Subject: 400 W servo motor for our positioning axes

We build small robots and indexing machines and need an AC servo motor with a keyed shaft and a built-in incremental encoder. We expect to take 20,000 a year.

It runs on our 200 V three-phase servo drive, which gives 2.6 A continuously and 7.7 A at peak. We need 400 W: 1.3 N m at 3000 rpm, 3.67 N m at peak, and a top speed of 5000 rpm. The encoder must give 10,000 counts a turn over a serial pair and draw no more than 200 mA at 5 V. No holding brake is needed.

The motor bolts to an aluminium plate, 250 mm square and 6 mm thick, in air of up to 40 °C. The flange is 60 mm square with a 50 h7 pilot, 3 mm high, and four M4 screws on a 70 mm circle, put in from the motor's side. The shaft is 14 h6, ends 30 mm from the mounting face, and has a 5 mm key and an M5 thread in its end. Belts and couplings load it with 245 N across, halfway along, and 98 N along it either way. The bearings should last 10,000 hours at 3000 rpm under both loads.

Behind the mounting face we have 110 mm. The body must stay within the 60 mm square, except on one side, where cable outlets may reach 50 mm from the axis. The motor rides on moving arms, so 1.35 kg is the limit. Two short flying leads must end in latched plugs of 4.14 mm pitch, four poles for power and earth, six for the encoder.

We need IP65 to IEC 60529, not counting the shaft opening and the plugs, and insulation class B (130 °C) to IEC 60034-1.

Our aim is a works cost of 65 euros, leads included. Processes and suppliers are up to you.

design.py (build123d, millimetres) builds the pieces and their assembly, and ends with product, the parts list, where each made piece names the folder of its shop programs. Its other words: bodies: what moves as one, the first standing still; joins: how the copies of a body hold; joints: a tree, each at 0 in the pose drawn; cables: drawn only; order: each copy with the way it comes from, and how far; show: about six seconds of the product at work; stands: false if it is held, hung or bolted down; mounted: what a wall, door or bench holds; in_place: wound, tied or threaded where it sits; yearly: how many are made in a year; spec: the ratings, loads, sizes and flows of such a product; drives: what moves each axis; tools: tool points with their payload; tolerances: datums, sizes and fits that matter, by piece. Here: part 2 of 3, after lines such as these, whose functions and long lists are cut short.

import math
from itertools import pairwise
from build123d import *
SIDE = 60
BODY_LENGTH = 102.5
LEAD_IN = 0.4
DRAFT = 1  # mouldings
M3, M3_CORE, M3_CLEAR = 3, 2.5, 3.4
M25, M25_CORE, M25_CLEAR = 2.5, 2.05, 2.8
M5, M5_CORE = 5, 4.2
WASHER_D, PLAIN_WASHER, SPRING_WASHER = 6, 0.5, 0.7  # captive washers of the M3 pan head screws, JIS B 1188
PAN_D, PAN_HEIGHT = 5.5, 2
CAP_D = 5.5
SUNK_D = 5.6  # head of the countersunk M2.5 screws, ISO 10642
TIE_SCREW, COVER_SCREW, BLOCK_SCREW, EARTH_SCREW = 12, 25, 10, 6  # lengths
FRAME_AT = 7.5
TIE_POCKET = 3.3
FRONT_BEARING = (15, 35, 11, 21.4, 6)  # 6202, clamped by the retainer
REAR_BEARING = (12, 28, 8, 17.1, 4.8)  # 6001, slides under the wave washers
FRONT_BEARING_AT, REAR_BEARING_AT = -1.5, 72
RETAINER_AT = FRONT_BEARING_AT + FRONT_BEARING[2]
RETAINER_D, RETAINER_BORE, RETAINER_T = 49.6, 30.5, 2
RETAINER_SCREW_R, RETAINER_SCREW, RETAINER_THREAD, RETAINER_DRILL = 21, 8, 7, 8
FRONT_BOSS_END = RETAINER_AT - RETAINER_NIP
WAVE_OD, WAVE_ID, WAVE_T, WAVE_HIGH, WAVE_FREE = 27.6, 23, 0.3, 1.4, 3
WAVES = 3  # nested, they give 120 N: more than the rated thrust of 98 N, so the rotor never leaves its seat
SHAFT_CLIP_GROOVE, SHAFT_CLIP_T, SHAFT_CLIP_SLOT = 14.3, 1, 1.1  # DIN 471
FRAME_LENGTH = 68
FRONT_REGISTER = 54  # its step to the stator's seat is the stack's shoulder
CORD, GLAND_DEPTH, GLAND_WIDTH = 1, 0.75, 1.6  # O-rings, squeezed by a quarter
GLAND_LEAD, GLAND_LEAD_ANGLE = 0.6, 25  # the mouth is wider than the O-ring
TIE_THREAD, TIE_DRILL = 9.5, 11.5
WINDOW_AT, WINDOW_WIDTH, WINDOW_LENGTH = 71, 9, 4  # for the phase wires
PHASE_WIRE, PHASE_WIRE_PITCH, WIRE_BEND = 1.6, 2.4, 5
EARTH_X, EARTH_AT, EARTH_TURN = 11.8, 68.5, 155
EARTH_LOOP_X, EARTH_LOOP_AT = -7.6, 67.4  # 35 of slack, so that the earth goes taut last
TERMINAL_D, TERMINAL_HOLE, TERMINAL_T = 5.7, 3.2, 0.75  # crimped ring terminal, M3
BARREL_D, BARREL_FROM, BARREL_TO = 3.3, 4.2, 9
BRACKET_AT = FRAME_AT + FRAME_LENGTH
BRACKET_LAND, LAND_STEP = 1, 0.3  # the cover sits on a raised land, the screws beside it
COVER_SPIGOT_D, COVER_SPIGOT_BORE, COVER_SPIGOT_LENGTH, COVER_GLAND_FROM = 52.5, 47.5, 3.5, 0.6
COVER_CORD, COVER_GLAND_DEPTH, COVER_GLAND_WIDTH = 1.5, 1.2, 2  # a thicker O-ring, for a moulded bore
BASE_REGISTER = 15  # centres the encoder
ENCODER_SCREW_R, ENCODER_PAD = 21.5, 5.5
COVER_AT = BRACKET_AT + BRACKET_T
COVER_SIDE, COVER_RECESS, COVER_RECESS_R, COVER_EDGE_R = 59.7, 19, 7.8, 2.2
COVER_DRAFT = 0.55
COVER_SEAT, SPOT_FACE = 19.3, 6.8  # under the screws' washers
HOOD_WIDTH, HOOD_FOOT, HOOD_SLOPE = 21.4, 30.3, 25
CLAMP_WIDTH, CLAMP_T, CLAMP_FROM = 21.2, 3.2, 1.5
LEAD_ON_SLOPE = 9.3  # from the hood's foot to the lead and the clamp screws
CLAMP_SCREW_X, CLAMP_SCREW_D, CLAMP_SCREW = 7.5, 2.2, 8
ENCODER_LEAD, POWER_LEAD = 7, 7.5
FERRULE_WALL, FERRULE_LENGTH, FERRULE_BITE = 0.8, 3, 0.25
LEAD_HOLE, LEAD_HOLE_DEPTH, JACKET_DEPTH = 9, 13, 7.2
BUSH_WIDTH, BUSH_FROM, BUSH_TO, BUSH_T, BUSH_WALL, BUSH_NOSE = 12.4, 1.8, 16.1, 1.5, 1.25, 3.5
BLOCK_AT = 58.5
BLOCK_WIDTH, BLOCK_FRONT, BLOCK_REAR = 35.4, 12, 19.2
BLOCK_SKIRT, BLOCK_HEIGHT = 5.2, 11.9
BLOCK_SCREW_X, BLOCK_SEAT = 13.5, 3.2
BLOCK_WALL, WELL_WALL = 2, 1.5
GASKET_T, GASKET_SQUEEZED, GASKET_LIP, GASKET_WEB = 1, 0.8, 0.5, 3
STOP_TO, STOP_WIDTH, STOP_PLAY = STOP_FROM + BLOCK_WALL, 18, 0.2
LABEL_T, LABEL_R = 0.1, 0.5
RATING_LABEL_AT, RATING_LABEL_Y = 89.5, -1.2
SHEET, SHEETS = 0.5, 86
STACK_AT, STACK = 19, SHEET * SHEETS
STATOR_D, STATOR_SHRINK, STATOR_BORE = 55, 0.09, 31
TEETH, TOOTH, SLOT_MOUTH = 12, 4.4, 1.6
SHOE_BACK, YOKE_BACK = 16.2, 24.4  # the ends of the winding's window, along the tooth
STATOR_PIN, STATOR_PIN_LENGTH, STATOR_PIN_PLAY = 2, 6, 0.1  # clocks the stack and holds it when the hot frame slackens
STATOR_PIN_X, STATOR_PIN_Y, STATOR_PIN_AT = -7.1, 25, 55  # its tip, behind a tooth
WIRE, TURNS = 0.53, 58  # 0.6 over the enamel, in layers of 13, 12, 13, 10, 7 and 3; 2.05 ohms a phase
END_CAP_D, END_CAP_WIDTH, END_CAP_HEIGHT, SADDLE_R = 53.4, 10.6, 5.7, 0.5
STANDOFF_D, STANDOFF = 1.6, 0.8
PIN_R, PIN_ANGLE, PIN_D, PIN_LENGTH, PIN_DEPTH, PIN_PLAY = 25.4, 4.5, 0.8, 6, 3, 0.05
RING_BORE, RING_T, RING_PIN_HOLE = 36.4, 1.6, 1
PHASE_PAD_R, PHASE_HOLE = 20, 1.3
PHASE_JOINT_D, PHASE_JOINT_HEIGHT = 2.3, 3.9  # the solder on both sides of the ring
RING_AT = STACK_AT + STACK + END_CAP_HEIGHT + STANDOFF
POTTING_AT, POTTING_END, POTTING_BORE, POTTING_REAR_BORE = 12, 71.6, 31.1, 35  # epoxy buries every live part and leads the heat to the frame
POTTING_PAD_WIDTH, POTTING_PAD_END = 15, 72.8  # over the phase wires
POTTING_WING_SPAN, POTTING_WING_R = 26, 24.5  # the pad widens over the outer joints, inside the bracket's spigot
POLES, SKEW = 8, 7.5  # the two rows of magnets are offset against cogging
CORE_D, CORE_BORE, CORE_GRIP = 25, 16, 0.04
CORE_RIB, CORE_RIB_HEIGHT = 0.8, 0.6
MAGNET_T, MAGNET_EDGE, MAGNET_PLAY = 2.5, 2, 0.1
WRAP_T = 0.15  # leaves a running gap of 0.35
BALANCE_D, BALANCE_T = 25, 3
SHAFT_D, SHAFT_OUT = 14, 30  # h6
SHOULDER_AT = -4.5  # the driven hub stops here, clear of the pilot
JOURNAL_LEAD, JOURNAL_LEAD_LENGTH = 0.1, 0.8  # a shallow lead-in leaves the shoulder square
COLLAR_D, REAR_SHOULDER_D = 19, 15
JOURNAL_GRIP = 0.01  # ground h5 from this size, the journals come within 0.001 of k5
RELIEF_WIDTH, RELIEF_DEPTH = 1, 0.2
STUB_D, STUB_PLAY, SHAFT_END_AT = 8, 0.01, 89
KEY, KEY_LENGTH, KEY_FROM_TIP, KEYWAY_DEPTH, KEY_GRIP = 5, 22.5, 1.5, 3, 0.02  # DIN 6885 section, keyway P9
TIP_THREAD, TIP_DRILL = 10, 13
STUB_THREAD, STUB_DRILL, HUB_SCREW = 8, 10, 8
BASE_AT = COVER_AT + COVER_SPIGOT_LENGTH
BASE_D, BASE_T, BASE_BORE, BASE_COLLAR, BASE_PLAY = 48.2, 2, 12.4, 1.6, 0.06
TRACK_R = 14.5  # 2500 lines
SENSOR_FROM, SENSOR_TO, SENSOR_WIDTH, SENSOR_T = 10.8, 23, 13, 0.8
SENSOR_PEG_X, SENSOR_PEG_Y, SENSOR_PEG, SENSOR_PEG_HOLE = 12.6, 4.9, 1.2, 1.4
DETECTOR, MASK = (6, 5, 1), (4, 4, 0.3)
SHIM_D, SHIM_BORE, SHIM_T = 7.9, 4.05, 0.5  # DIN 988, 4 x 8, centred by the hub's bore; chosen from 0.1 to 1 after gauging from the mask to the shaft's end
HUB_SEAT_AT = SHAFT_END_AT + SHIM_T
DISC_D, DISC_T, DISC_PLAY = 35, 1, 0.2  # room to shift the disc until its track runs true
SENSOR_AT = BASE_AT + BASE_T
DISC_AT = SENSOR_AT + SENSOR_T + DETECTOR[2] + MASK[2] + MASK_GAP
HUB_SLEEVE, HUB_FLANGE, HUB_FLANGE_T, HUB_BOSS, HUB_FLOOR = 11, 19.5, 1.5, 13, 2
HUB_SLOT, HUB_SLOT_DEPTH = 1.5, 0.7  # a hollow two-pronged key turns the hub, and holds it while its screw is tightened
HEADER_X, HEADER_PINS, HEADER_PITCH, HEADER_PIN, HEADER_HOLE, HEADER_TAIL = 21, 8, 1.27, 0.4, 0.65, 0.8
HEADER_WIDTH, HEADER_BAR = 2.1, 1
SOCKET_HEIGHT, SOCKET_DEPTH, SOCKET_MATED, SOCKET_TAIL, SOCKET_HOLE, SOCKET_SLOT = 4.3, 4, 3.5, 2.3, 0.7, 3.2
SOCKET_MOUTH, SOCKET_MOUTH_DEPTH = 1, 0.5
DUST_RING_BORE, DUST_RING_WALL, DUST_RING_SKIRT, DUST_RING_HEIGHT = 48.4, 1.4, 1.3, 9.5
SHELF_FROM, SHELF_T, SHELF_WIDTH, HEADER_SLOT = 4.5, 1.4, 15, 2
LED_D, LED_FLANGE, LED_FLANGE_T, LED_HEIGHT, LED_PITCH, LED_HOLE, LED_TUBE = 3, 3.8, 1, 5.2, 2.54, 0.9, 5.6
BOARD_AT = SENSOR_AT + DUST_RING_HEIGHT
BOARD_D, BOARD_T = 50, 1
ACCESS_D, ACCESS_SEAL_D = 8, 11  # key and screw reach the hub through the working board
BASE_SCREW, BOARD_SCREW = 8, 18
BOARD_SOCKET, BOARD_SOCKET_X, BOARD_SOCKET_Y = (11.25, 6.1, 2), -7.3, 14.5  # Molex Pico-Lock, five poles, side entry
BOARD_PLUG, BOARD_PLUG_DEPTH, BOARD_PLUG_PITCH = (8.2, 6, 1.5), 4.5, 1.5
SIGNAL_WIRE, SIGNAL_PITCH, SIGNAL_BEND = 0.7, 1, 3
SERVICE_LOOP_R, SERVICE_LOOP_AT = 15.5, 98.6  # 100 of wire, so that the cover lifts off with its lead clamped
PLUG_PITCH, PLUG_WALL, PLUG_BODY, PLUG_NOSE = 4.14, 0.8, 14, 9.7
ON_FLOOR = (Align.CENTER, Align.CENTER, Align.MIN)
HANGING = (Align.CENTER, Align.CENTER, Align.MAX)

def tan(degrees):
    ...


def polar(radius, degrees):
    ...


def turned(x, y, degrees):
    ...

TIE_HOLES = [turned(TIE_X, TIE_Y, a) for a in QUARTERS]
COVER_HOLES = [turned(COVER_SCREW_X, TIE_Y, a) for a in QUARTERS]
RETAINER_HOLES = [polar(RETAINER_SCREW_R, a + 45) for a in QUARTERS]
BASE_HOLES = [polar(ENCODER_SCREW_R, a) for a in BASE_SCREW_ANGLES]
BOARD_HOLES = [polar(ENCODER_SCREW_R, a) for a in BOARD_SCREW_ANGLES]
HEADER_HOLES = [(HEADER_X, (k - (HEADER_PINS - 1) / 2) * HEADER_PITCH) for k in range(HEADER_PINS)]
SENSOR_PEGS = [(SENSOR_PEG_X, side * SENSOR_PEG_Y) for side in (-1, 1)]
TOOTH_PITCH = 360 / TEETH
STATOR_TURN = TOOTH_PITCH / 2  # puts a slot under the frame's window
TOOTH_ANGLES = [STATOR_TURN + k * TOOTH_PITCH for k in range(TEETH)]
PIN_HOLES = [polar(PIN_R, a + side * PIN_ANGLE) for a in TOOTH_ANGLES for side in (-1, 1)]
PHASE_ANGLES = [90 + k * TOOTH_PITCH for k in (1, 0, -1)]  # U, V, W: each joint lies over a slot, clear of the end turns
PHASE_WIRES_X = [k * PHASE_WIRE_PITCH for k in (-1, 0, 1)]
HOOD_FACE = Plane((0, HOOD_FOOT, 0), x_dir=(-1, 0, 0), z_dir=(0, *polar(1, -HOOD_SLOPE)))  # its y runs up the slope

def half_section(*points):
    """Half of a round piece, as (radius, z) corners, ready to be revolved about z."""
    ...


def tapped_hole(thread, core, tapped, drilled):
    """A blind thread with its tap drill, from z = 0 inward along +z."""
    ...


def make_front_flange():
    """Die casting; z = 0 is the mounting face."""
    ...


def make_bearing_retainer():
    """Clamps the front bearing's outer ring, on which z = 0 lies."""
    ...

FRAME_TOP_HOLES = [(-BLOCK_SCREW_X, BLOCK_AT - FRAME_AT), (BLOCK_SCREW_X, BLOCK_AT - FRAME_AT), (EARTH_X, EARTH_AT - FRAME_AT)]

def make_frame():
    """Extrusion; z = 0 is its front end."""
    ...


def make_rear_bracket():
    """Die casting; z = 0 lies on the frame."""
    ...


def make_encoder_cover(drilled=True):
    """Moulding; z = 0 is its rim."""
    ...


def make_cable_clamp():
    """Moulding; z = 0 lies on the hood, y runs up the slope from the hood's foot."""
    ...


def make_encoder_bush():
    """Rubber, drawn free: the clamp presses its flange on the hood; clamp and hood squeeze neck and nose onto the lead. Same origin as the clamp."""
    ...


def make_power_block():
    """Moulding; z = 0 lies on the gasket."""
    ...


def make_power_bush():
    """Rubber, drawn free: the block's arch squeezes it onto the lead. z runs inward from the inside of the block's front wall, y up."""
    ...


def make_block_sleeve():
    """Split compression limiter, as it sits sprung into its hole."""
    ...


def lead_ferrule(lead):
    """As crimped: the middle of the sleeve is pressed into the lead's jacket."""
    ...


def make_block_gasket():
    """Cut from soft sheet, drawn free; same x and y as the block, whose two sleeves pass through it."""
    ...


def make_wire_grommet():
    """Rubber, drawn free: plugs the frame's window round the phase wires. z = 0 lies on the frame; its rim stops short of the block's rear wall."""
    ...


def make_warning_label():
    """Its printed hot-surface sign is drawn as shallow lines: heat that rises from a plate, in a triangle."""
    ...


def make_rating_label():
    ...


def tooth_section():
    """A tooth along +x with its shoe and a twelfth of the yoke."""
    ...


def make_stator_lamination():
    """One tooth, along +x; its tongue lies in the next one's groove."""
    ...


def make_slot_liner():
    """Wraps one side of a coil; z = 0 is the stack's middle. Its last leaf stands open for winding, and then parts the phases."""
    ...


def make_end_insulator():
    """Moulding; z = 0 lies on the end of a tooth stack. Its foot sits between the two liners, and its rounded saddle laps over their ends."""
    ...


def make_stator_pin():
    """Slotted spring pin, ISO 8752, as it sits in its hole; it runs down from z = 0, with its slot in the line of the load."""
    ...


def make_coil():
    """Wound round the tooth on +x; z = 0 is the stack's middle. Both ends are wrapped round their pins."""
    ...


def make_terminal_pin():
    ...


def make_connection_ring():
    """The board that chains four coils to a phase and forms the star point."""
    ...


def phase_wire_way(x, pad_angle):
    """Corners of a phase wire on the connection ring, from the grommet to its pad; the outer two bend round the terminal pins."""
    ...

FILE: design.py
def potting_sector():
    """The resin round the wound tooth on +x."""
    bore, rear_bore, mouth, stack_end = STATOR_BORE / 2, POTTING_REAR_BORE / 2, SHOE_BACK + SLOT_MOUTH, STACK_AT + STACK
    liner, cap, flip = make_slot_liner(), Pos(0, 0, STACK / 2) * make_end_insulator(), Rot(180, 0, 0)
    wound = [Pos(0, 0, STACK_AT + STACK / 2) * piece for piece in (make_coil(), liner, flip * liner, cap, flip * cap)]
    with BuildPart() as sector:
        revolve(Rot(0, 0, -TOOTH_PITCH / 2) * half_section(
            (bore, POTTING_AT), (FRONT_REGISTER / 2, POTTING_AT), (FRONT_REGISTER / 2, STACK_AT), (mouth, STACK_AT), (mouth, stack_end),
            (STATOR_D / 2, stack_end), (STATOR_D / 2, POTTING_END), (rear_bore, POTTING_END), (rear_bore, RING_AT), (bore, RING_AT)), Axis.Z, TOOTH_PITCH)
        extrude(Pos(0, 0, STACK_AT) * tooth_section(), STACK, mode=Mode.SUBTRACT)
        for piece in wound:
            add(piece, mode=Mode.SUBTRACT)
        with Locations(*[(*polar(PIN_R, side * PIN_ANGLE), RING_AT - STANDOFF) for side in (-1, 1)]):
            Cylinder(PIN_D / 2, PIN_LENGTH - PIN_DEPTH, align=ON_FLOOR, mode=Mode.SUBTRACT)
    return sector.solids().sort_by(SortBy.VOLUME)[-1]


def make_stator_potting():
    """Poured into the frame round a mandrel; it fills what the winding leaves free. z = 0 lies in the flange's mounting face."""
    sector = potting_sector()
    with BuildPart() as potting:
        with PolarLocations(0, TEETH, STATOR_TURN):
            add(sector)
        Hole(POTTING_BORE / 2)
        with BuildSketch(Plane.XY.offset(POTTING_END)):
            Rectangle(POTTING_WING_SPAN, SIDE, align=(Align.CENTER, Align.MIN))
            Circle(POTTING_WING_R, mode=Mode.INTERSECT)
            Rectangle(POTTING_PAD_WIDTH, SIDE, align=(Align.CENTER, Align.MIN))
            Circle(STATOR_D / 2, mode=Mode.INTERSECT)
            Circle(POTTING_REAR_BORE / 2, mode=Mode.SUBTRACT)
        extrude(amount=POTTING_PAD_END - POTTING_END)
        add(Pos(0, 0, RING_AT) * ring(END_CAP_D, RING_BORE, RING_T), mode=Mode.SUBTRACT)
        with Locations(*[(*polar(PHASE_PAD_R, a), RING_AT + RING_T / 2) for a in PHASE_ANGLES]):
            Cylinder(PHASE_JOINT_D / 2, PHASE_JOINT_HEIGHT, mode=Mode.SUBTRACT)
        for x, angle in zip(PHASE_WIRES_X, PHASE_ANGLES):
            for start, end in pairwise(Vector(*corner, WINDOW_AT) for corner in phase_wire_way(x, angle)):
                with Locations(Plane(start, z_dir=end - start)):
                    Cylinder(0.6 * PHASE_WIRE, (end - start).length + PHASE_WIRE / 2, align=ON_FLOOR, mode=Mode.SUBTRACT)
    return potting.part


# ---------------------------------------------------------------- rotor

CORE_SEAT_AT = STACK_AT - BALANCE_T
CORE_SEAT_END = STACK_AT + STACK + BALANCE_T + 1
REAR_JOURNAL_END = REAR_BEARING_AT + REAR_BEARING[2] + LEAD_IN
KEY_AT = KEY_FROM_TIP + KEY_LENGTH / 2 - SHAFT_OUT
SHAFT_STEPS = [  # diameter, from, to
    (SHAFT_D, -SHAFT_OUT, SHOULDER_AT),
    (FRONT_BEARING[0] + JOURNAL_GRIP, SHOULDER_AT, RETAINER_AT),
    (COLLAR_D, RETAINER_AT, CORE_SEAT_AT),
    (CORE_BORE + CORE_GRIP, CORE_SEAT_AT, CORE_SEAT_END),
    (REAR_SHOULDER_D, CORE_SEAT_END, REAR_BEARING_AT),
    (REAR_BEARING[0] + JOURNAL_GRIP, REAR_BEARING_AT, REAR_JOURNAL_END),
    (STUB_D - STUB_PLAY, REAR_JOURNAL_END, SHAFT_END_AT),
]
SHAFT_GROOVES = [  # diameter, from, width: the circlip's groove, then the grinding reliefs
    (SHAFT_CLIP_GROOVE, FRONT_BEARING_AT - SHAFT_CLIP_SLOT, SHAFT_CLIP_SLOT),
    (SHAFT_D - 2 * RELIEF_DEPTH, SHOULDER_AT - RELIEF_WIDTH, RELIEF_WIDTH),
    (FRONT_BEARING[0] - 2 * RELIEF_DEPTH, RETAINER_AT - RELIEF_WIDTH, RELIEF_WIDTH),
    (CORE_BORE - 2 * RELIEF_DEPTH, CORE_SEAT_AT, RELIEF_WIDTH),
    (REAR_BEARING[0] - 2 * RELIEF_DEPTH, REAR_BEARING_AT, RELIEF_WIDTH),
]


def step_lead_in(start):
    """Depth and length of the lead-in on the step that begins at start."""
    return (JOURNAL_LEAD, JOURNAL_LEAD_LENGTH) if start == SHOULDER_AT else (LEAD_IN, LEAD_IN)


def shaft_outline():
    """Corners of the shaft from tip to stub, with a lead-in on every step that faces an end."""
    corners = []
    for d, start, end in SHAFT_STEPS:
        r, (drop, length) = d / 2, step_lead_in(start)
        corners += [(r - drop, start), (r, start + length)] if start < CORE_SEAT_AT else [(r, start)]
        corners += [(r, end - LEAD_IN), (r - LEAD_IN, end)] if end >= CORE_SEAT_AT else [(r, end)]
    return corners


def make_shaft():
    """z = 0 lies in the flange's mounting face."""
    with BuildPart() as shaft:
        revolve(half_section((0, -SHAFT_OUT), *shaft_outline(), (0, SHAFT_END_AT)), Axis.Z)
        for d, start, width in SHAFT_GROOVES:
            revolve(half_section((d / 2, start), (COLLAR_D, start), (COLLAR_D, start + width), (d / 2, start + width)), Axis.Z, mode=Mode.SUBTRACT)
        for end, thread, core, tapped, drilled in ((Pos(0, 0, -SHAFT_OUT), M5, M5_CORE, TIP_THREAD, TIP_DRILL),
                                                   (Pos(0, 0, SHAFT_END_AT) * Rot(180, 0, 0), M3, M3_CORE, STUB_THREAD, STUB_DRILL)):
            with Locations(end):  # each thread's mouth is a 60 degree centre for turning and grinding
                add(tapped_hole(thread, core, tapped, drilled), mode=Mode.SUBTRACT)
                Cone(thread / 2 + LEAD_IN, 0, (thread / 2 + LEAD_IN) / tan(30), align=ON_FLOOR, mode=Mode.SUBTRACT)
        with BuildSketch(Plane.ZX.offset(SHAFT_D / 2 - KEYWAY_DEPTH)):
            with Locations((KEY_AT, 0)):
                SlotOverall(KEY_LENGTH, KEY - KEY_GRIP)
        extrude(amount=KEY, mode=Mode.SUBTRACT)
    return shaft.part


def make_key():
    with BuildPart() as key:
        with BuildSketch():
            SlotOverall(KEY_LENGTH, KEY)
        extrude(amount=KEY)
        chamfer(key.faces().sort_by(Axis.Z)[0].edges() + key.faces().sort_by(Axis.Z)[-1].edges(), 0.3)
    return key.part


def core_section():
    """Small ribs space the magnets."""
    with BuildSketch() as section:
        Circle(CORE_D / 2)
        with PolarLocations(CORE_D / 2, POLES, 180 / POLES):
            RectangleRounded(2 * CORE_RIB_HEIGHT, CORE_RIB, CORE_RIB / 4)
    return section.sketch


def make_rotor_core():
    """Carries one row of magnets."""
    with BuildPart() as core:
        extrude(core_section(), STACK / 2)
        Hole(CORE_BORE / 2)
        chamfer([e for e in core.edges().filter_by(GeomType.CIRCLE) if math.isclose(e.radius, CORE_BORE / 2)], LEAD_IN)
    return core.part


def make_magnet():
    """A loaf-shaped segment on +x, thinner at its edges against cogging."""
    r, side = CORE_D / 2, CORE_RIB / 2 + MAGNET_PLAY
    foot = turned(math.sqrt(r**2 - side**2), -side, 180 / POLES)
    edge = turned(r + MAGNET_EDGE, -side, 180 / POLES)
    with BuildPart() as magnet:
        with BuildSketch():
            with BuildLine():
                ThreePointArc(foot, (r, 0), (foot[0], -foot[1]))
                Line((foot[0], -foot[1]), (edge[0], -edge[1]))
                ThreePointArc((edge[0], -edge[1]), (r + MAGNET_T, 0), edge)
                Line(edge, foot)
            make_face()
        extrude(amount=STACK / 2)
    return magnet.part


def ring(outside, bore, height):
    with BuildPart() as part:
        Cylinder(outside / 2, height, align=ON_FLOOR)
        Hole(bore / 2)
    return part.part


def make_magnet_wrap():
    return ring(CORE_D + 2 * (MAGNET_T + WRAP_T), CORE_D + 2 * MAGNET_T, STACK)


def make_balance_ring():
    return ring(BALANCE_D, CORE_BORE, BALANCE_T)


def bearing_inner(bore, outside, width, land, ball):
    with BuildPart() as inner:
        add(ring(land, bore, width))
        with Locations((0, 0, width / 2)):
            Torus((bore + outside) / 4, ball / 2 + 0.02, mode=Mode.SUBTRACT)
    return inner.part


def bearing_outer(bore, outside, width, land, ball):
    """The outer ring with its seals."""
    with BuildPart() as outer:
        Cylinder(outside / 2, width, align=ON_FLOOR)
        chamfer(outer.edges().filter_by(GeomType.CIRCLE), 0.3)
        Hole(land / 2 + 0.25)
        with Locations((0, 0, width / 2)):
            Torus((bore + outside) / 4, ball / 2)
    return outer.part


def make_wave_washer():
    """Three waves, drawn at the working height."""
    wave = (WAVE_HIGH - WAVE_T) / 2
    rims = [Edge.make_spline([(*polar(d / 2, a), wave + wave * math.cos(math.radians(3 * a))) for a in range(0, 360, 10)], periodic=True) for d in (WAVE_ID, WAVE_OD)]
    with BuildPart() as washer:
        extrude(Face.make_surface_from_curves(*rims), amount=WAVE_T, dir=(0, 0, 1))
    return washer.part


def make_shaft_circlip():
    """DIN 471, 15 x 1, sprung into its groove."""
    lug, back, hole, wide, gap = 3.6, 2.2, 1.7, 3.4, 3.3
    inner, across = SHAFT_CLIP_GROOVE / 2, (gap + wide) / 2
    with BuildPart() as clip:
        with BuildSketch() as flat:
            with Locations((0, 0.2 * back)):
                Circle(inner + 0.8 * back)
            with Locations((-across, -0.6 * inner), (across, -0.6 * inner)):
                Rectangle(wide, inner + lug, align=(Align.CENTER, Align.MAX))
            Circle(inner + lug, mode=Mode.INTERSECT)
            Circle(inner, mode=Mode.SUBTRACT)
            Rectangle(gap, inner + 2 * lug, align=(Align.CENTER, Align.MAX), mode=Mode.SUBTRACT)
            fillet(flat.vertices(), 0.15 * back)
            down = math.sqrt((inner + lug - hole) ** 2 - across**2)
            with Locations((-across, -down), (across, -down)):
                Circle(hole / 2, mode=Mode.SUBTRACT)
        extrude(amount=SHAFT_CLIP_T)
    return clip.part


def o_ring(bore, cord=CORD):
    with BuildPart() as seal:
        Torus((bore + cord) / 2, cord / 2)
    return seal.part


# ---------------------------------------------------------------- encoder


def make_encoder_base():
    """Moulding; z = 0 lies on the bracket, whose register takes the collar."""
    collar = (BASE_REGISTER - BASE_PLAY) / 2
    with BuildPart() as base:
        revolve(half_section(
            (BASE_BORE / 2, -BASE_COLLAR), (collar - LEAD_IN, -BASE_COLLAR), (collar, LEAD_IN - BASE_COLLAR), (collar, 0), (BASE_D / 2, 0),
            (BASE_D / 2, BASE_T - LEAD_IN), (BASE_D / 2 - LEAD_IN, BASE_T), (BASE_BORE / 2 + LEAD_IN / 2, BASE_T)), Axis.Z)
        with Locations(*BASE_HOLES, *BOARD_HOLES):
            Hole(M25_CLEAR / 2)
        with BuildSketch(Plane.XY.offset(BASE_T)):  # room for the header's tails
            with Locations((HEADER_X, 0)):
                SlotCenterToCenter(HEADER_PINS * HEADER_PITCH, HEADER_SLOT, rotation=90)
        extrude(amount=-HEADER_TAIL - LEAD_IN, mode=Mode.SUBTRACT)
        with Locations(*[(x, y, BASE_T) for x, y in SENSOR_PEGS]):
            Cylinder(SENSOR_PEG / 2, SENSOR_T, align=ON_FLOOR)
    return base.part


def make_sensor_board():
    """Its origin is the motor's axis."""
    with BuildPart() as board:
        with BuildSketch():
            with Locations(((SENSOR_FROM + SENSOR_TO) / 2, 0)):
                Rectangle(SENSOR_TO - SENSOR_FROM, SENSOR_WIDTH)
            with Locations(*HEADER_HOLES):
                Circle(HEADER_HOLE / 2, mode=Mode.SUBTRACT)
            with Locations(*SENSOR_PEGS):
                Circle(SENSOR_PEG_HOLE / 2, mode=Mode.SUBTRACT)
        extrude(amount=SENSOR_T)
    return board.part


def chip(size):
    with BuildPart() as part:
        Box(*size, align=ON_FLOOR)
    return part.part


def make_pin_header():
    """Its long pins reach the socket under the main board; z = 0 is the sensor board's top."""
    with BuildPart() as header:
        Box(HEADER_WIDTH, HEADER_PINS * HEADER_PITCH, HEADER_BAR, align=ON_FLOOR)
        with Locations(*[(0, y, -SENSOR_T - HEADER_TAIL) for _, y in HEADER_HOLES]):
            Box(HEADER_PIN, HEADER_PIN, HEADER_TAIL + DUST_RING_HEIGHT - SOCKET_HEIGHT + SOCKET_MATED, align=ON_FLOOR)
    return header.part


def make_pin_socket():
    """Stands on z = 0, with its tails below. A funnel leads each pin into its contact, which closes on it."""
    with BuildPart() as socket:
        Box(HEADER_WIDTH, HEADER_PINS * HEADER_PITCH, SOCKET_HEIGHT, align=ON_FLOOR)
        with Locations(*[(0, y, SOCKET_HEIGHT) for _, y in HEADER_HOLES]):
            Box(HEADER_PIN, HEADER_PIN, SOCKET_DEPTH, align=HANGING, mode=Mode.SUBTRACT)
            Cone(HEADER_PIN / 4, SOCKET_MOUTH / 2, SOCKET_MOUTH_DEPTH, align=HANGING, mode=Mode.SUBTRACT)
        with Locations(*[(0, y) for _, y in HEADER_HOLES]):
            Box(HEADER_PIN, HEADER_PIN, SOCKET_TAIL, align=HANGING)
    return socket.part


def hub_outline():
    """Corners of the hub's outside; z = 0 is the face that the disc is bonded on."""
    front, back, under = BASE_AT - DISC_AT, HUB_SEAT_AT + HUB_FLOOR - DISC_AT, -HUB_FLANGE_T
    return [(HUB_SLEEVE / 2, front), (HUB_SLEEVE / 2, under), (HUB_FLANGE / 2, under), (HUB_FLANGE / 2, 0),
            (HUB_BOSS / 2, 0), (HUB_BOSS / 2, back - LEAD_IN), (HUB_BOSS / 2 - LEAD_IN, back)]


def make_disc_hub():
    outside, floor = hub_outline(), HUB_SEAT_AT - DISC_AT
    front, back = outside[0][1], outside[-1][1]
    with BuildPart() as hub:
        revolve(half_section(*outside, (M3_CLEAR / 2, back), (M3_CLEAR / 2, floor), (STUB_D / 2, floor), (STUB_D / 2, front + LEAD_IN), (STUB_D / 2 + LEAD_IN, front)), Axis.Z)
        with Locations((0, 0, back)):
            Box(HUB_FLANGE, HUB_SLOT, HUB_SLOT_DEPTH, align=HANGING, mode=Mode.SUBTRACT)
    return hub.part


def make_code_disc():
    return ring(DISC_D, HUB_BOSS + DISC_PLAY, DISC_T)


def make_dust_ring():
    """Moulding; its posts stand on the encoder base at z = 0 and carry the main board. A shelf holds the LED over the disc."""
    inner, outer = DUST_RING_BORE / 2, DUST_RING_BORE / 2 + DUST_RING_WALL
    up, down = DUST_RING_HEIGHT - SHELF_FROM, SHELF_FROM + DUST_RING_SKIRT
    with BuildPart() as holder:
        revolve(half_section(
            (inner, SHELF_FROM), (inner + down * tan(DRAFT), -DUST_RING_SKIRT), (outer - down * tan(DRAFT), -DUST_RING_SKIRT), (outer, SHELF_FROM),
            (outer - up * tan(DRAFT), DUST_RING_HEIGHT), (inner + up * tan(DRAFT), DUST_RING_HEIGHT)), Axis.Z)
        with BuildSketch(Plane.XY.offset(SHELF_FROM)) as posts:
            with Locations(*BOARD_HOLES):
                Circle(ENCODER_PAD / 2 + LEAD_IN)
        extrude(posts.sketch, up, taper=DRAFT)
        extrude(posts.sketch, SHELF_FROM, dir=(0, 0, -1), taper=DRAFT)
        with BuildSketch(Plane.XY.offset(SHELF_FROM)):
            with Locations((TRACK_R - LED_TUBE / 2 - 1, 0)):
                RectangleRounded(outer, SHELF_WIDTH, LED_TUBE / 2, align=(Align.MIN, Align.CENTER))
            Circle(inner + DUST_RING_WALL / 2, mode=Mode.INTERSECT)
            with Locations((HEADER_X, 0)):
                SlotCenterToCenter((HEADER_PINS - 1) * HEADER_PITCH, SOCKET_SLOT, rotation=90, mode=Mode.SUBTRACT)
        extrude(amount=SHELF_T)
        with Locations((TRACK_R, 0, SHELF_FROM)):
            Cone(LED_TUBE / 2, LED_TUBE / 2 - up * tan(DRAFT), up - LED_FLANGE_T, align=ON_FLOOR)
            Hole(LED_D / 2 + 0.05)
        with Locations(*BOARD_HOLES):
            Hole(M25_CLEAR / 2)
    return holder.part


def make_led():
    """3 mm lamp; its flange stands on z = 0."""
    with BuildPart() as led:
        Cylinder(LED_D / 2, LED_HEIGHT, align=ON_FLOOR)
        fillet(led.faces().sort_by(Axis.Z)[-1].edges(), LED_D / 2 - 0.1)
        Cylinder(LED_FLANGE / 2, LED_FLANGE_T, align=ON_FLOOR)
        with GridLocations(LED_PITCH, 0, 2, 1):
            Box(0.5, 0.5, BOARD_T + 1, align=HANGING)
    return led.part


def make_encoder_board():
    with BuildPart() as board:
        with BuildSketch():
            Circle(BOARD_D / 2)
            Circle(ACCESS_D / 2, mode=Mode.SUBTRACT)
            with Locations(*BOARD_HOLES):
                Circle((M25 + 0.2) / 2, mode=Mode.SUBTRACT)
            with Locations(*HEADER_HOLES):
                Circle(SOCKET_HOLE / 2, mode=Mode.SUBTRACT)
            with Locations((TRACK_R, -LED_PITCH / 2), (TRACK_R, LED_PITCH / 2)):
                Circle(LED_HOLE / 2, mode=Mode.SUBTRACT)
        extrude(amount=BOARD_T)
    return board.part


def make_access_seal():
    """Closes the board's middle hole against dust."""
    with BuildPart() as film:
        Cylinder(ACCESS_SEAL_D / 2, LABEL_T, align=ON_FLOOR)
    return film.part


def make_board_socket():
    """Its mouth looks along +y."""
    with BuildPart() as socket:
        Box(*BOARD_SOCKET, align=ON_FLOOR)
        with Locations((0, BOARD_SOCKET[1] / 2, BOARD_SOCKET[2] / 2)):
            Box(BOARD_PLUG[0], 2 * BOARD_PLUG_DEPTH, BOARD_PLUG[2], mode=Mode.SUBTRACT)
    return socket.part


def make_board_plug():
    """Its origin is the middle of the socket's mouth."""
    with BuildPart() as plug:
        with Locations((0, -BOARD_PLUG_DEPTH)):
            Box(*BOARD_PLUG, align=(Align.CENTER, Align.MIN, Align.CENTER))
        with Locations((0, BOARD_PLUG[1] - BOARD_PLUG_DEPTH)):
            Box(BOARD_SOCKET[0], 1, BOARD_PLUG[2], align=(Align.CENTER, Align.MAX, Align.CENTER))
    return plug.part


# ---------------------------------------------------------------- screws, terminal and plugs


def pan_screw(d, length, head_d, head_height, washers=False):
    """Cross-recessed pan head screw. With captive washers, z = 0 is the plain washer's underside."""
    under = (PLAIN_WASHER + SPRING_WASHER) * washers
    with BuildPart() as screw:
        with Locations((0, 0, under)):
            Cylinder(head_d / 2, head_height, align=ON_FLOOR)
            fillet(screw.faces().sort_by(Axis.Z)[-1].edges(), 0.55 * head_height)
            Cylinder(d / 2, length, align=HANGING)
        chamfer(screw.faces().sort_by(Axis.Z)[0].edges(), 0.12 * d)
        with BuildPart(mode=Mode.SUBTRACT):
            with Locations((0, 0, under + head_height)):
                Box(d, 0.22 * d, 0.7 * head_height, align=HANGING)
                Box(0.22 * d, d, 0.7 * head_height, align=HANGING)
                Cone(0.2 * d, 0.52 * d, 0.7 * head_height, align=HANGING, mode=Mode.INTERSECT)
        if washers:
            Cylinder(WASHER_D / 2, PLAIN_WASHER, align=ON_FLOOR)
            with Locations((0, 0, PLAIN_WASHER)):
                Cylinder(head_d / 2 - 0.1, SPRING_WASHER, align=ON_FLOOR)
    return screw.part


def cap_screw(length):
    """ISO 4762, M3."""
    with BuildPart() as screw:
        Cylinder(CAP_D / 2, M3, align=ON_FLOOR)
        chamfer(screw.faces().sort_by(Axis.Z)[-1].edges(), 0.25)
        Cylinder(M3 / 2, length, align=HANGING)
        chamfer(screw.faces().sort_by(Axis.Z)[0].edges(), 0.36)
        with BuildSketch(Plane.XY.offset(M3)):
            RegularPolygon(1.25, 6, major_radius=False)
        extrude(amount=-1.6, mode=Mode.SUBTRACT)
    return screw.part


def sunk_screw(length):
    """ISO 10642, M2.5; z = 0 is the top of its head."""
    with BuildPart() as screw:
        Cylinder(M25 / 2, length, align=HANGING)
        chamfer(screw.faces().sort_by(Axis.Z)[0].edges(), 0.25)
        Cone(M25 / 2, SUNK_D / 2, (SUNK_D - M25) / 2, align=HANGING)
        with BuildSketch():
            RegularPolygon(0.75, 6, major_radius=False)
        extrude(amount=-1, mode=Mode.SUBTRACT)
    return screw.part


def make_earth_terminal():
    """Its barrel points along +x."""
    with BuildPart() as terminal:
        with BuildSketch():
            Circle(TERMINAL_D / 2)
            Rectangle(BARREL_FROM + TERMINAL_T, TERMINAL_D / 2, align=(Align.MIN, Align.CENTER))
            Circle(TERMINAL_HOLE / 2, mode=Mode.SUBTRACT)
        extrude(amount=TERMINAL_T)
        with BuildSketch(Plane.YZ.offset(BARREL_FROM)):
            with Locations((0, BARREL_D / 2)):
                Circle(BARREL_D / 2)
                Circle(BARREL_D / 2 - TERMINAL_T, mode=Mode.SUBTRACT)
        extrude(amount=BARREL_TO - BARREL_FROM)
    return terminal.part


def lead_plug(columns):
    """Two rows of pins along +y, each in a silo, one of them keyed, with a latch on top; z = 0 is its underside."""
    height = 2 * (PLUG_PITCH + PLUG_WALL)
    with BuildPart() as plug:
        Box(columns * PLUG_PITCH + 2 * PLUG_WALL, PLUG_BODY, height, align=(Align.CENTER, Align.MIN, Align.MIN))
        with BuildSketch(Plane((0, PLUG_BODY, height / 2), x_dir=(1, 0, 0), z_dir=(0, 1, 0))):
            with GridLocations(PLUG_PITCH, PLUG_PITCH, columns, 2):
                Circle(PLUG_PITCH / 2 - 0.3)
            with Locations(((columns - 1) * PLUG_PITCH / 2, PLUG_PITCH / 2)):  # the square silo is the key
                Rectangle(PLUG_PITCH - 0.5, PLUG_PITCH - 0.5)
            with GridLocations(PLUG_PITCH, PLUG_PITCH, columns, 2):
                Circle(PLUG_PITCH / 2 - 0.9, mode=Mode.SUBTRACT)
                Circle(0.5)
        extrude(amount=PLUG_NOSE)
        with BuildSketch(Plane.YZ.shift_origin((0, PLUG_BODY, height))):
            Polygon((-9, 1.6), (-2, 1.6), (-2, 0), (0, 0), (0, 1.6), (5, 1.6), (5, 0.6), (7, 1.6), (7, 2.8), (-9, 2.8), align=None)
        extrude(amount=PLUG_PITCH / 2, both=True)
    return plug.part


# ---------------------------------------------------------------- the motor on the floor

MOTOR = Pos(0, 0, SIDE / 2) * Rot(90, 0, 0)
FLIP = Rot(180, 0, 0)
BLOCK_BASE = SIDE + GASKET_SQUEEZED
POWER_PLUG = Pos(-6, 112, 62) * Rot(-80, 0, 0)
ENCODER_PLUG = Pos(-26, 100, 62) * Rot(-70, 0, 0)


def at(depth, x=0, y=0, turn=0):
    return MOTOR * Pos(x, y, depth) * Rot(0, 0, turn)


def spot(depth, x=0, y=0):
    return [x, -depth, y + SIDE / 2]


HOOD = at(COVER_AT) * HOOD_FACE.location
LEAD_Y = SIDE / 2 + GASKET_SQUEEZED + BLOCK_SKIRT
STOP_AT = BLOCK_AT - BLOCK_FRONT + STOP_TO
EARTH = Pos(EARTH_X, -EARTH_AT, SIDE) * Rot(0, 0, EARTH_TURN)

if __name__ == "__main__":
    stator_lamination, rotor_core = make_stator_lamination(), make_rotor_core()
    slot_liner, end_insulator, coil, terminal_pin = make_slot_liner(), make_end_insulator(), make_coil(), make_terminal_pin()
    magnet, balance_ring = make_magnet(), make_balance_ring()
    flange_screw = cap_screw(TIE_SCREW)
    bracket_screw = pan_screw(M3, TIE_SCREW, PAN_D, PAN_HEIGHT, washers=True)
    cover_screw = pan_screw(M3, COVER_SCREW, PAN_D, PAN_HEIGHT, washers=True)
    block_screw, limiter = pan_screw(M3, BLOCK_SCREW, PAN_D, PAN_HEIGHT, washers=True), make_block_sleeve()
    retainer_screw, wave_washer = sunk_screw(RETAINER_SCREW), make_wave_washer()
    clamp_screw = pan_screw(CLAMP_SCREW_D, CLAMP_SCREW, 4.2, 1.8)
    base_screw, board_screw = pan_screw(M25, BASE_SCREW, 5, 2.1), pan_screw(M25, BOARD_SCREW, 5, 2.1)
    teeth = [at(STACK_AT + STACK / 2, turn=a) for a in TOOTH_ANGLES]
    gland_middle = (GLAND_LEAD + GLAND_WIDTH) / 2
    label_x = (RATING_LABEL_AT - COVER_AT) * tan(COVER_DRAFT) - COVER_SIDE / 2

    assembly = Compound(children=[
        at(0) * make_front_flange(),  # Front flange-1
        at(FRAME_AT) * make_frame(),  # Frame-1
        at(BRACKET_AT) * make_rear_bracket(),  # Rear bracket-1
        at(COVER_AT) * make_encoder_cover(),  # Encoder cover-1
        *[at(TIE_POCKET, x, y) * FLIP * flange_screw for x, y in TIE_HOLES],  # Flange screw
        *[at(COVER_AT - BRACKET_LAND, x, y) * bracket_screw for x, y in TIE_HOLES],  # Bracket screw
        *[at(COVER_AT + COVER_SEAT, x, y, 30) * cover_screw for x, y in COVER_HOLES],  # Cover screw
        at(FRAME_AT + gland_middle) * o_ring(FRONT_REGISTER),  # Flange O-ring-1
        at(BRACKET_AT - gland_middle) * o_ring(STATOR_D),  # Bracket O-ring-1
        at(COVER_AT + COVER_GLAND_FROM + COVER_GLAND_WIDTH / 2) * o_ring(round(COVER_SPIGOT_D - 2 * COVER_GLAND_DEPTH), COVER_CORD),  # Cover O-ring-1
        HOOD * make_cable_clamp(),  # Cable clamp-1
        HOOD * make_encoder_bush(),  # Encoder bush-1
        HOOD * Pos(0, LEAD_ON_SLOPE, -BUSH_NOSE - FERRULE_LENGTH) * lead_ferrule(ENCODER_LEAD),  # Encoder ferrule-1
        *[HOOD * Pos(side * CLAMP_SCREW_X, LEAD_ON_SLOPE, CLAMP_T) * clamp_screw for side in (-1, 1)],  # Clamp screw
        Pos(0, -BLOCK_AT, SIDE) * make_block_gasket(),  # Block gasket-1
        Pos(0, -WINDOW_AT, SIDE) * make_wire_grommet(),  # Wire grommet-1
        Pos(0, -BLOCK_AT, BLOCK_BASE) * make_power_block(),  # Power block-1
        at(BLOCK_AT - BLOCK_FRONT + BLOCK_WALL, 0, SIDE / 2 + GASKET_SQUEEZED) * make_power_bush(),  # Power bush-1
        at(STOP_AT + STOP_PLAY, 0, LEAD_Y) * lead_ferrule(POWER_LEAD),  # Power ferrule-1
        *[Pos(side * BLOCK_SCREW_X, -BLOCK_AT, SIDE) * limiter for side in (-1, 1)],  # Block sleeve
        *[Pos(side * BLOCK_SCREW_X, -BLOCK_AT, BLOCK_BASE + BLOCK_SEAT) * block_screw for side in (-1, 1)],  # Block screw
        EARTH * make_earth_terminal(),  # Earth terminal-1
        EARTH * Pos(0, 0, TERMINAL_T) * pan_screw(M3, EARTH_SCREW, PAN_D, PAN_HEIGHT, washers=True),  # Earth screw-1

        at(BODY_LENGTH) * make_warning_label(),  # Warning label-1
        at(RATING_LABEL_AT, label_x, RATING_LABEL_Y) * Rot(0, COVER_DRAFT - 90, 0) * make_rating_label(),  # Rating label-1
        *[at(STACK_AT + k * SHEET, turn=a) * stator_lamination for a in TOOTH_ANGLES for k in range(SHEETS)],  # Stator lamination
        *[tooth * side * slot_liner for tooth in teeth for side in (Pos(), FLIP)],  # Slot liner
        *[tooth * end * Pos(0, 0, STACK / 2) * end_insulator for tooth in teeth for end in (FLIP, Pos())],  # End insulator
        *[tooth * coil for tooth in teeth],  # Stator coil
        *[at(RING_AT - STANDOFF - PIN_DEPTH, x, y) * terminal_pin for x, y in PIN_HOLES],  # Terminal pin
        at(RING_AT) * make_connection_ring(),  # Connection ring-1
        at(0) * make_stator_potting(),  # Stator potting-1
        Pos(spot(STATOR_PIN_AT, STATOR_PIN_X, STATOR_PIN_Y + STATOR_PIN_LENGTH)) * make_stator_pin(),  # Stator pin-1
        at(0) * make_shaft(),  # Shaft-1
        Pos(0, -KEY_AT, (SIDE + SHAFT_D) / 2 - KEYWAY_DEPTH) * Rot(0, 0, 90) * make_key(),  # Key-1
        *[at(depth) * balance_ring for depth in (CORE_SEAT_AT, STACK_AT + STACK)],  # Balance ring
        *[at(STACK_AT + row * STACK / 2, turn=row * SKEW) * rotor_core for row in (0, 1)],  # Rotor core
        *[at(STACK_AT + row * STACK / 2, turn=row * SKEW + k * 360 / POLES) * magnet for row in (0, 1) for k in range(POLES)],  # Rotor magnet
        at(STACK_AT) * make_magnet_wrap(),  # Magnet wrap-1
        at(FRONT_BEARING_AT) * bearing_inner(*FRONT_BEARING),  # Front bearing inner-1
        at(FRONT_BEARING_AT) * bearing_outer(*FRONT_BEARING),  # Front bearing outer-1
        at(RETAINER_AT) * make_bearing_retainer(),  # Bearing retainer-1
        *[at(RETAINER_AT + RETAINER_T, x, y) * retainer_screw for x, y in RETAINER_HOLES],  # Retainer screw
        at(FRONT_BEARING_AT - SHAFT_CLIP_T) * make_shaft_circlip(),  # Shaft circlip-1
        at(REAR_BEARING_AT) * bearing_inner(*REAR_BEARING),  # Rear bearing inner-1
        at(REAR_BEARING_AT) * bearing_outer(*REAR_BEARING),  # Rear bearing outer-1
        *[at(REAR_BEARING_AT + REAR_BEARING[2] + k * WAVE_T) * wave_washer for k in range(WAVES)],  # Wave washer
        at(BASE_AT) * make_encoder_base(),  # Encoder base-1
        *[at(SENSOR_AT, x, y) * base_screw for x, y in BASE_HOLES],  # Base screw
        at(SENSOR_AT) * make_sensor_board(),  # Sensor board-1
        at(SENSOR_AT + SENSOR_T, TRACK_R) * chip(DETECTOR),  # Photodetector-1
        at(SENSOR_AT + SENSOR_T + DETECTOR[2], TRACK_R) * chip(MASK),  # Fixed mask-1
        at(SENSOR_AT + SENSOR_T, HEADER_X) * make_pin_header(),  # Pin header-1
        at(DISC_AT) * make_disc_hub(),  # Disc hub-1
        at(DISC_AT) * make_code_disc(),  # Encoder disc-1
        at(SHAFT_END_AT) * ring(SHIM_D, SHIM_BORE, SHIM_T),  # Gap shim-1
        at(HUB_SEAT_AT + HUB_FLOOR) * cap_screw(HUB_SCREW),  # Hub screw-1
        at(SENSOR_AT) * make_dust_ring(),  # Dust ring-1
        at(BOARD_AT, TRACK_R, turn=90) * FLIP * make_led(),  # Encoder LED-1
        at(BOARD_AT, HEADER_X) * FLIP * make_pin_socket(),  # Pin socket-1
        at(BOARD_AT) * make_encoder_board(),  # Encoder board-1
        *[at(BOARD_AT + BOARD_T, x, y) * board_screw for x, y in BOARD_HOLES],  # Board screw
        at(BOARD_AT + BOARD_T) * make_access_seal(),  # Access seal-1
        at(BOARD_AT + BOARD_T, BOARD_SOCKET_X, BOARD_SOCKET_Y, 90) * make_board_socket(),  # Board socket-1
        at(BOARD_AT + BOARD_T + BOARD_SOCKET[2] / 2, BOARD_SOCKET_X - BOARD_SOCKET[1] / 2, BOARD_SOCKET_Y, 90) * make_board_plug(),  # Board plug-1
        POWER_PLUG * lead_plug(2),  # Power plug-1
        ENCODER_PLUG * lead_plug(3),  # Encoder plug-1
    ])


def copies(name, count):
    return [f"{name}-{k + 1}" for k in range(count)]


def made(folder, material, finish, **more):
    return {"folder": folder, "material": material, "finish": finish, **more}


def bought(name, material, finish, grams, **more):
    return {"bought": name, "material": material, "finish": finish, "grams": grams, **more}


def thread(d, pitch, start, end, male=False):
    return {"male": male, "d": d, "pitch": pitch, "from": list(start), "to": list(end)}


def washer_screw(length, finish, grams):
    return bought(f"pan head screw JIS B 1188 M3x{length} with captive spring and plain washers", "steel", finish, grams,
                  threads=[thread(M3, 0.5, (0, 0, 0), (0, 0, PLAIN_WASHER + SPRING_WASHER - length), male=True)])


def put(names, way, travel):
    return {"put": [names] if isinstance(names, str) else names, "from": list(way), "travel": travel}


def on_hood(depth, x=0, y=0):
    """A point under the clamp's face, from the lead's middle."""
    return list((HOOD * Pos(x, LEAD_ON_SLOPE + y, -depth)).position)


def cable(d, finish, *points):
    return {"d": d, "finish": finish, "through": [["housing", *point] for point in points]}


def plug_entry(plug):
    place = plug * Pos(0, 0, PLUG_PITCH + PLUG_WALL)
    return list(place.position), list(place.y_axis.direction)


FRONT, REAR, UP, DOWN = [0, 1, 0], [0, -1, 0], [0, 0, 1], [0, 0, -1]
OFF_HOOD = [0, *polar(1, 90 - HOOD_SLOPE)]
INTO_HOOD = [-v for v in OFF_HOOD]
STATOR_SHEETS, CORES = copies("Stator lamination", TEETH * SHEETS), copies("Rotor core", 2)
STACKS = [STATOR_SHEETS[k * SHEETS:(k + 1) * SHEETS] for k in range(TEETH)]
COILS, WASHERS = copies("Stator coil", TEETH), copies("Wave washer", WAVES)
LINERS, END_CAPS, PINS = ([copies(name, 2 * TEETH)[2 * k:2 * k + 2] for k in range(TEETH)] for name in ("Slot liner", "End insulator", "Terminal pin"))
MAGNETS = copies("Rotor magnet", 2 * POLES)
MAGNET_WAYS = [(x, 0, z) for x, z in (polar(1, row * SKEW + k * 360 / POLES) for row in (0, 1) for k in range(POLES))]
JACKET_END_AT = STOP_AT + STOP_PLAY + FERRULE_LENGTH + 0.5


def heading(degrees):
    """A direction across the motor's axis."""
    x, y = polar(1, degrees)
    return [x, 0, y]


def phase_wire(colour, x, pad_angle):
    """From the jacket down through the grommet to the connection ring."""
    high, (_, *way) = LEAD_Y + 0.2, phase_wire_way(x, pad_angle)
    bend = [(spot(WINDOW_AT - WIRE_BEND + along, x, high - WIRE_BEND + up), [0, -up, -along]) for along, up in (polar(WIRE_BEND, a) for a in (90, 45, 0))]
    return cable(PHASE_WIRE, colour, (spot(JACKET_END_AT, x, high), REAR), *bend,
                 (spot(WINDOW_AT, x, STATOR_D / 2), DOWN), *[(spot(WINDOW_AT, *corner),) for corner in way])


def earth_wire():
    """From its terminal under the phases, once round a rising loop and over itself into the jacket."""
    low, high, climb = SIDE / 2 + BARREL_D / 2, LEAD_Y + 2.2, 0.55
    barrel = [(list((EARTH * Pos(x, 0, BARREL_D / 2)).position), list(EARTH.x_axis.direction)) for x in (BARREL_FROM + 1, BARREL_TO)]
    loop = []
    for a in range(0, 271, 45):
        (x, depth), (under, slope) = polar(WIRE_BEND, 270 - a), polar((high - low) / 2, climb * a)
        loop.append((spot(EARTH_LOOP_AT + depth, EARTH_LOOP_X + x, (low + high) / 2 - under), [depth, x, climb * slope]))
    return cable(PHASE_WIRE, "#6fae2c plastic", *barrel, *loop, (spot(JACKET_END_AT, -1, high), FRONT))


def signal_wire(colour, k):
    """From the jacket over the board's edge, round the service loop and into the plug; k counts from the middle wire."""
    x, r = k * SIGNAL_PITCH, SERVICE_LOOP_R + k * SIGNAL_PITCH
    plug_x, plug_y = BOARD_SOCKET_X - BOARD_SOCKET[1] / 2 - BOARD_PLUG[1] + BOARD_PLUG_DEPTH, BOARD_SOCKET_Y + k * BOARD_PLUG_PITCH
    plug_at, bend = BOARD_AT + BOARD_T + BOARD_SOCKET[2] / 2, SIGNAL_BEND + (k + 2) * BOARD_PLUG_PITCH
    return cable(SIGNAL_WIRE, colour, (on_hood(JACKET_DEPTH, -x, 2.2), INTO_HOOD), (spot(BOARD_AT + BOARD_T, x, BOARD_D / 2 + 0.9),),
                 (spot(SERVICE_LOOP_AT, x, SERVICE_LOOP_R + 1.5 * SIGNAL_BEND), DOWN),
                 *[(spot(SERVICE_LOOP_AT, *polar(r, a)), heading(a - 90)) for a in range(60, -181, -30)],
                 (spot(plug_at, plug_x - bend, plug_y - bend), UP), (spot(plug_at, plug_x, plug_y), heading(0)))


def wound_tooth(k):
    """Each tooth is stacked, insulated and wound on its own, with its slots open."""
    front_cap, rear_cap = END_CAPS[k]
    return {"group": f"tooth {k + 1}", "steps": [
        {"put": STACKS[k][:1]}, *[put(sheet, REAR, 3) for sheet in STACKS[k][1:]],
        *[put(liner, heading(TOOTH_ANGLES[k] + way), 6) for liner, way in zip(LINERS[k], (90, -90))],
        put(front_cap, FRONT, 4), put(rear_cap, REAR, 4), put(PINS[k], REAR, 5),
        {"put": [COILS[k]], "in_place": "wound"}]}


product = {
    "name": "AC servo motor, 400 W, 60 mm flange",
    "yearly": 20000,
    "pieces": {
        "Front flange": made("front_flange", "aluminium A380", "aluminium", threads=[
            thread(M25, 0.45, (x, y, FRONT_BOSS_END), (x, y, FRONT_BOSS_END - RETAINER_THREAD)) for x, y in RETAINER_HOLES]),
        "Bearing retainer": made("bearing_retainer", "steel DC01", "zinc steel"),
        # The frame's bores, threads and earth point are masked and stay bare.
        "Frame": made("frame", "aluminium 6063-T6", "anodised aluminium", threads=[
            *[thread(M3, 0.5, (x, y, z), (x, y, z + way * TIE_THREAD)) for x, y in TIE_HOLES for z, way in ((0, 1), (FRAME_LENGTH, -1))],
            *[thread(M3, 0.5, (x, SIDE / 2, z), (x, math.sqrt((STATOR_D / 2) ** 2 - x**2), z)) for x, z in FRAME_TOP_HOLES]]),
        "Rear bracket": made("rear_bracket", "aluminium A380", "aluminium"),
        "Encoder cover": made("encoder_cover", "PBT-GF30 V0", "#2c2c2e plastic"),
        "Cable clamp": made("cable_clamp", "PBT-GF30 V0", "#2c2c2e plastic"),
        "Power block": made("power_block", "PBT-GF30 V0", "#2c2c2e plastic"),
        "Encoder bush": made("encoder_bush", "rubber FKM", "black rubber"),
        "Power bush": made("power_bush", "rubber FKM", "black rubber"),
        "Wire grommet": made("wire_grommet", "rubber FKM", "black rubber"),
        "Block gasket": made("block_gasket", "rubber FKM", "#d6d6cf rubber"),
        "Warning label": made("warning_label", "PET", "white plastic"),
        "Rating label": made("rating_label", "PET", "white plastic"),
        "Access seal": made("access_seal", "PET", "white plastic"),
        "Stator lamination": made("stator_lamination", "electrical steel M400-50A", "steel"),
        "Slot liner": made("slot_liner", "PET", "white plastic"),
        "End insulator": made("end_insulator", "PBT-GF30 V0", "#d9d2bd plastic"),
        "Connection ring": made("connection_ring", "FR4", "green"),
        "Shaft": made("shaft", "steel C45", "bright steel"),
        "Rotor core": made("rotor_core", "sintered steel", "steel"),
        "Balance ring": made("balance_ring", "brass C260", "brass"),
        "Encoder base": made("encoder_base", "PPS-GF40", "#4a3f35 plastic"),
        "Dust ring": made("dust_ring", "PBT-GF30 V0", "#2c2c2e plastic"),
        "Disc hub": made("disc_hub", "aluminium 6061-T6", "aluminium"),
        "Sensor board": made("sensor_board", "FR4", "green"),
        "Encoder board": made("encoder_board", "FR4", "green"),
        # Coils, potting and the magnets' wrap are made in the works from bought wire, resin and tape
        "Stator coil": bought(f"enamelled copper winding wire {WIRE} mm, grade 2, class F, {TURNS} turns wound on the tooth", "copper", "copper", 13.1),
        "Stator potting": bought("epoxy potting resin, class F, 1 W/mK, UL 94 V-0, poured under vacuum", "epoxy", "#3a3530 plastic", 18.8),
        "Terminal pin": bought(f"round terminal pin {PIN_D} x {PIN_LENGTH}, tinned", "brass", "tinned", 0.026),
        "Stator pin": bought("slotted spring pin ISO 8752 2 x 6, heavy duty, 2.82 kN", "spring steel", "oiled spring steel", 0.088, flexible=True),
        "Rotor magnet": bought("neodymium arc magnet N45SH, R12.5 x 2.5 x 21.5", "neodymium", "nickel", 3.69),
        "Magnet wrap": bought("glass-fibre banding tape with epoxy, 0.15 thick, wound on", "glass fibre", "#c9b873 plastic", 1.1),
        "Key": bought("parallel key DIN6885 A 5 x 5 x 22.5, steel C45", "steel C45", "bright steel", 4.2),
        # Both bearings are sealed on both sides (2RS), in fluororubber, and have clearance C3 for their k5 journals.
        "Front bearing inner": {"bought": "BEARING 6202"},
        "Front bearing outer": {"bought": "BEARING 6202"},
        "Rear bearing inner": {"bought": "BEARING 6001"},
        "Rear bearing outer": {"bought": "BEARING 6001"},
        "Wave washer": bought(f"wave spring washer for bearing 6001, 27.6 x 23 x 0.3, {WAVE_FREE} mm free, 40 N", "spring steel", "bright steel", 0.431, flexible=True),
        "Shaft circlip": bought("shaft circlip DIN 471 15 x 1, groove 14.3 x 1.1", "spring steel", "blackened spring steel", 0.75),
        # All three O-rings are fluororubber (FKM), as the frame may reach 109 C
        "Flange O-ring": {"bought": "ORING 54x1"},
        "Bracket O-ring": {"bought": "ORING 55x1"},
        "Cover O-ring": {"bought": "ORING 50x1.5"},
        # Screws in metal that have no spring washer go in with thread lock; the block's screws, whose holes run through, with thread sealant
        "Flange screw": {"bought": f"ISO4762 M3x{TIE_SCREW}", "finish": "blackened steel"},
        "Bracket screw": washer_screw(TIE_SCREW, "blackened steel", 1.2),
        "Block screw": washer_screw(BLOCK_SCREW, "blackened steel", 1.1),
        "Retainer screw": {"bought": f"ISO10642 M2.5x{RETAINER_SCREW}"},
        "Cover screw": washer_screw(COVER_SCREW, "blackened steel", 1.8),
        "Earth screw": washer_screw(EARTH_SCREW, "zinc steel", 0.9),
        "Clamp screw": {"bought": f"TAPPING {CLAMP_SCREW_D}x{CLAMP_SCREW}", "finish": "blackened steel"},
        "Base screw": {"bought": f"ISO7045 M2.5x{BASE_SCREW}"},
        "Board screw": {"bought": f"ISO7045 M2.5x{BOARD_SCREW}"},
        "Hub screw": {"bought": f"ISO4762 M3x{HUB_SCREW}"},
        "Gap shim": bought("shim ring 4 x 8 x 0.5, steel, DIN 988", "steel strip, cold rolled", "steel", 0.148),
        "Block sleeve": bought("split compression limiter for M3, 3.4 x 4.6 x 4, zinc-plated steel", "steel", "zinc steel", 0.23),
        "Earth terminal": bought("crimp ring terminal M3, 0.5 to 1.5 mm2, uninsulated", "copper, tinned", "tinned", 0.42),
        "Power ferrule": bought("crimp ferrule for 7.5 mm cable, 3 long, tinned copper", "copper, tinned", "tinned", 0.55),
        "Encoder ferrule": bought("crimp ferrule for 7 mm cable, 3 long, tinned copper", "copper, tinned", "tinned", 0.5),
        "Encoder disc": bought("glass code disc 35 x 13.2 x 1, 2500 lines with index and pole tracks", "glass", "clear", 2.1),
        "Fixed mask": bought("glass encoder reticle 4 x 4 x 0.3, 2500 lines", "glass", "clear", 0.01),
        "Photodetector": bought("optical encoder detector chip with A, B, Z, U, V and W outputs, 3.3 V, 125 C", "epoxy", "black plastic", 0.06),
        "Encoder LED": bought("infrared LED 3 mm, point source with collimating lens, 850 nm, 20 mA, 125 C", "epoxy", "clear", 0.1),
        "Pin header": bought("board stacking pin header 1x8, 1.27 mm pitch", "brass", "black plastic", 0.2),
        "Pin socket": bought("pin header, female 1x8, 1.27 mm pitch, 4.3 mm high", "pbt, glass-filled", "black plastic", 0.1),
        "Board socket": bought("Molex Pico-Lock socket 504050-0591, five poles, 2 A, 105 C", "PA9T", "black plastic", 0.2),
        "Board plug": bought("Molex Pico-Lock plug 504051-0501, five poles, keyed, latched, 2 A, 105 C", "PA66", "black plastic", 0.1),
        "Power plug": bought("Mini-Universal MATE-N-LOK plug, four poles, keyed, 600 V 9.5 A", "PA66", "white plastic", 2.5),
        "Encoder plug": bought("Mini-Universal MATE-N-LOK plug, six poles, keyed", "PA66", "white plastic", 3.5),
    },
    "bodies": {
        "housing": ["Frame-1"],
        "rotor": ["Shaft-1", "Key-1", *CORES, *MAGNETS, "Magnet wrap-1", "Balance ring-1", "Balance ring-2", "Front bearing inner-1",
                  "Rear bearing inner-1", "Shaft circlip-1", "Gap shim-1", "Disc hub-1", "Encoder disc-1", "Hub screw-1"],
    },
    "joins": [
        # each tooth stack is bonded by its varnish; the twelve lie tongue in groove, the heated frame shrinks onto them as onto an arch, and a pin keys them
        *[[a, b, "glue"] for stack in STACKS for a, b in pairwise(stack)],
        # the pin's bore and slot are stopped with sealant, so that the potting can't run out into the power block
        ["Stator pin-1", "Frame-1", "press"],
        # the terminal pins are set in epoxy before the coils are wound
        *[[pin, END_CAPS[k][1], "glue"] for k in range(TEETH) for pin in PINS[k]],
        *[[pin, other, "solder"] for k in range(TEETH) for pin in PINS[k] for other in (COILS[k], "Connection ring-1")],
        # the potting bonds insulators, liners and coils to stack and frame
        *[[cap, STACKS[k][end], "glue"] for k in range(TEETH) for cap, end in zip(END_CAPS[k], (0, -1))],
        *[[COILS[k], piece, "glue"] for k in range(TEETH) for piece in (*LINERS[k], *END_CAPS[k])],
        *[["Stator potting-1", piece, "glue"] for piece in (*COILS, *(stack[end] for stack in STACKS for end in (0, -1)), "Connection ring-1", "Frame-1")],
        *[[piece, "Shaft-1", "press"] for piece in (*CORES, "Balance ring-1", "Balance ring-2", "Front bearing inner-1", "Rear bearing inner-1", "Key-1")],
        *[[magnet, CORES[k // POLES], "glue"] for k, magnet in enumerate(MAGNETS)],
        *[["Magnet wrap-1", magnet, "glue"] for magnet in MAGNETS],
        ["Shaft circlip-1", "Shaft-1", "snap"],
        ["Sensor board-1", "Encoder base-1", "glue"], ["Photodetector-1", "Sensor board-1", "solder"], ["Fixed mask-1", "Photodetector-1", "glue"],
        ["Pin header-1", "Sensor board-1", "solder"], ["Pin socket-1", "Encoder board-1", "solder"], ["Encoder LED-1", "Encoder board-1", "solder"],
        ["Board socket-1", "Encoder board-1", "solder"],
        # spring contacts grip the header's pins and two latches hold the plug; both come apart by hand
        ["Pin header-1", "Pin socket-1", "press"], ["Board plug-1", "Board socket-1", "press"],
        ["Encoder disc-1", "Disc hub-1", "glue"], ["Access seal-1", "Encoder board-1", "glue"],
        ["Wire grommet-1", "Frame-1", "press"], *[[sleeve, "Power block-1", "press"] for sleeve in copies("Block sleeve", 2)],
        ["Warning label-1", "Encoder cover-1", "glue"], ["Rating label-1", "Encoder cover-1", "glue"],
    ],
    "joints": [{"name": "shaft", "type": "hinge", "on": "housing", "moves": "rotor", "at": spot(0), "axis": FRONT}],
    # All twelve coils drive all sixteen magnets. The top speed is 5000 rpm, but the rated torque lasts only up to 3000
    "drives": [{"joint": "shaft", "by": ["Stator coil-1", "Rotor magnet-1"], "rated": 1.3, "peak": 3.67, "speed": 30000, "brake": False}],
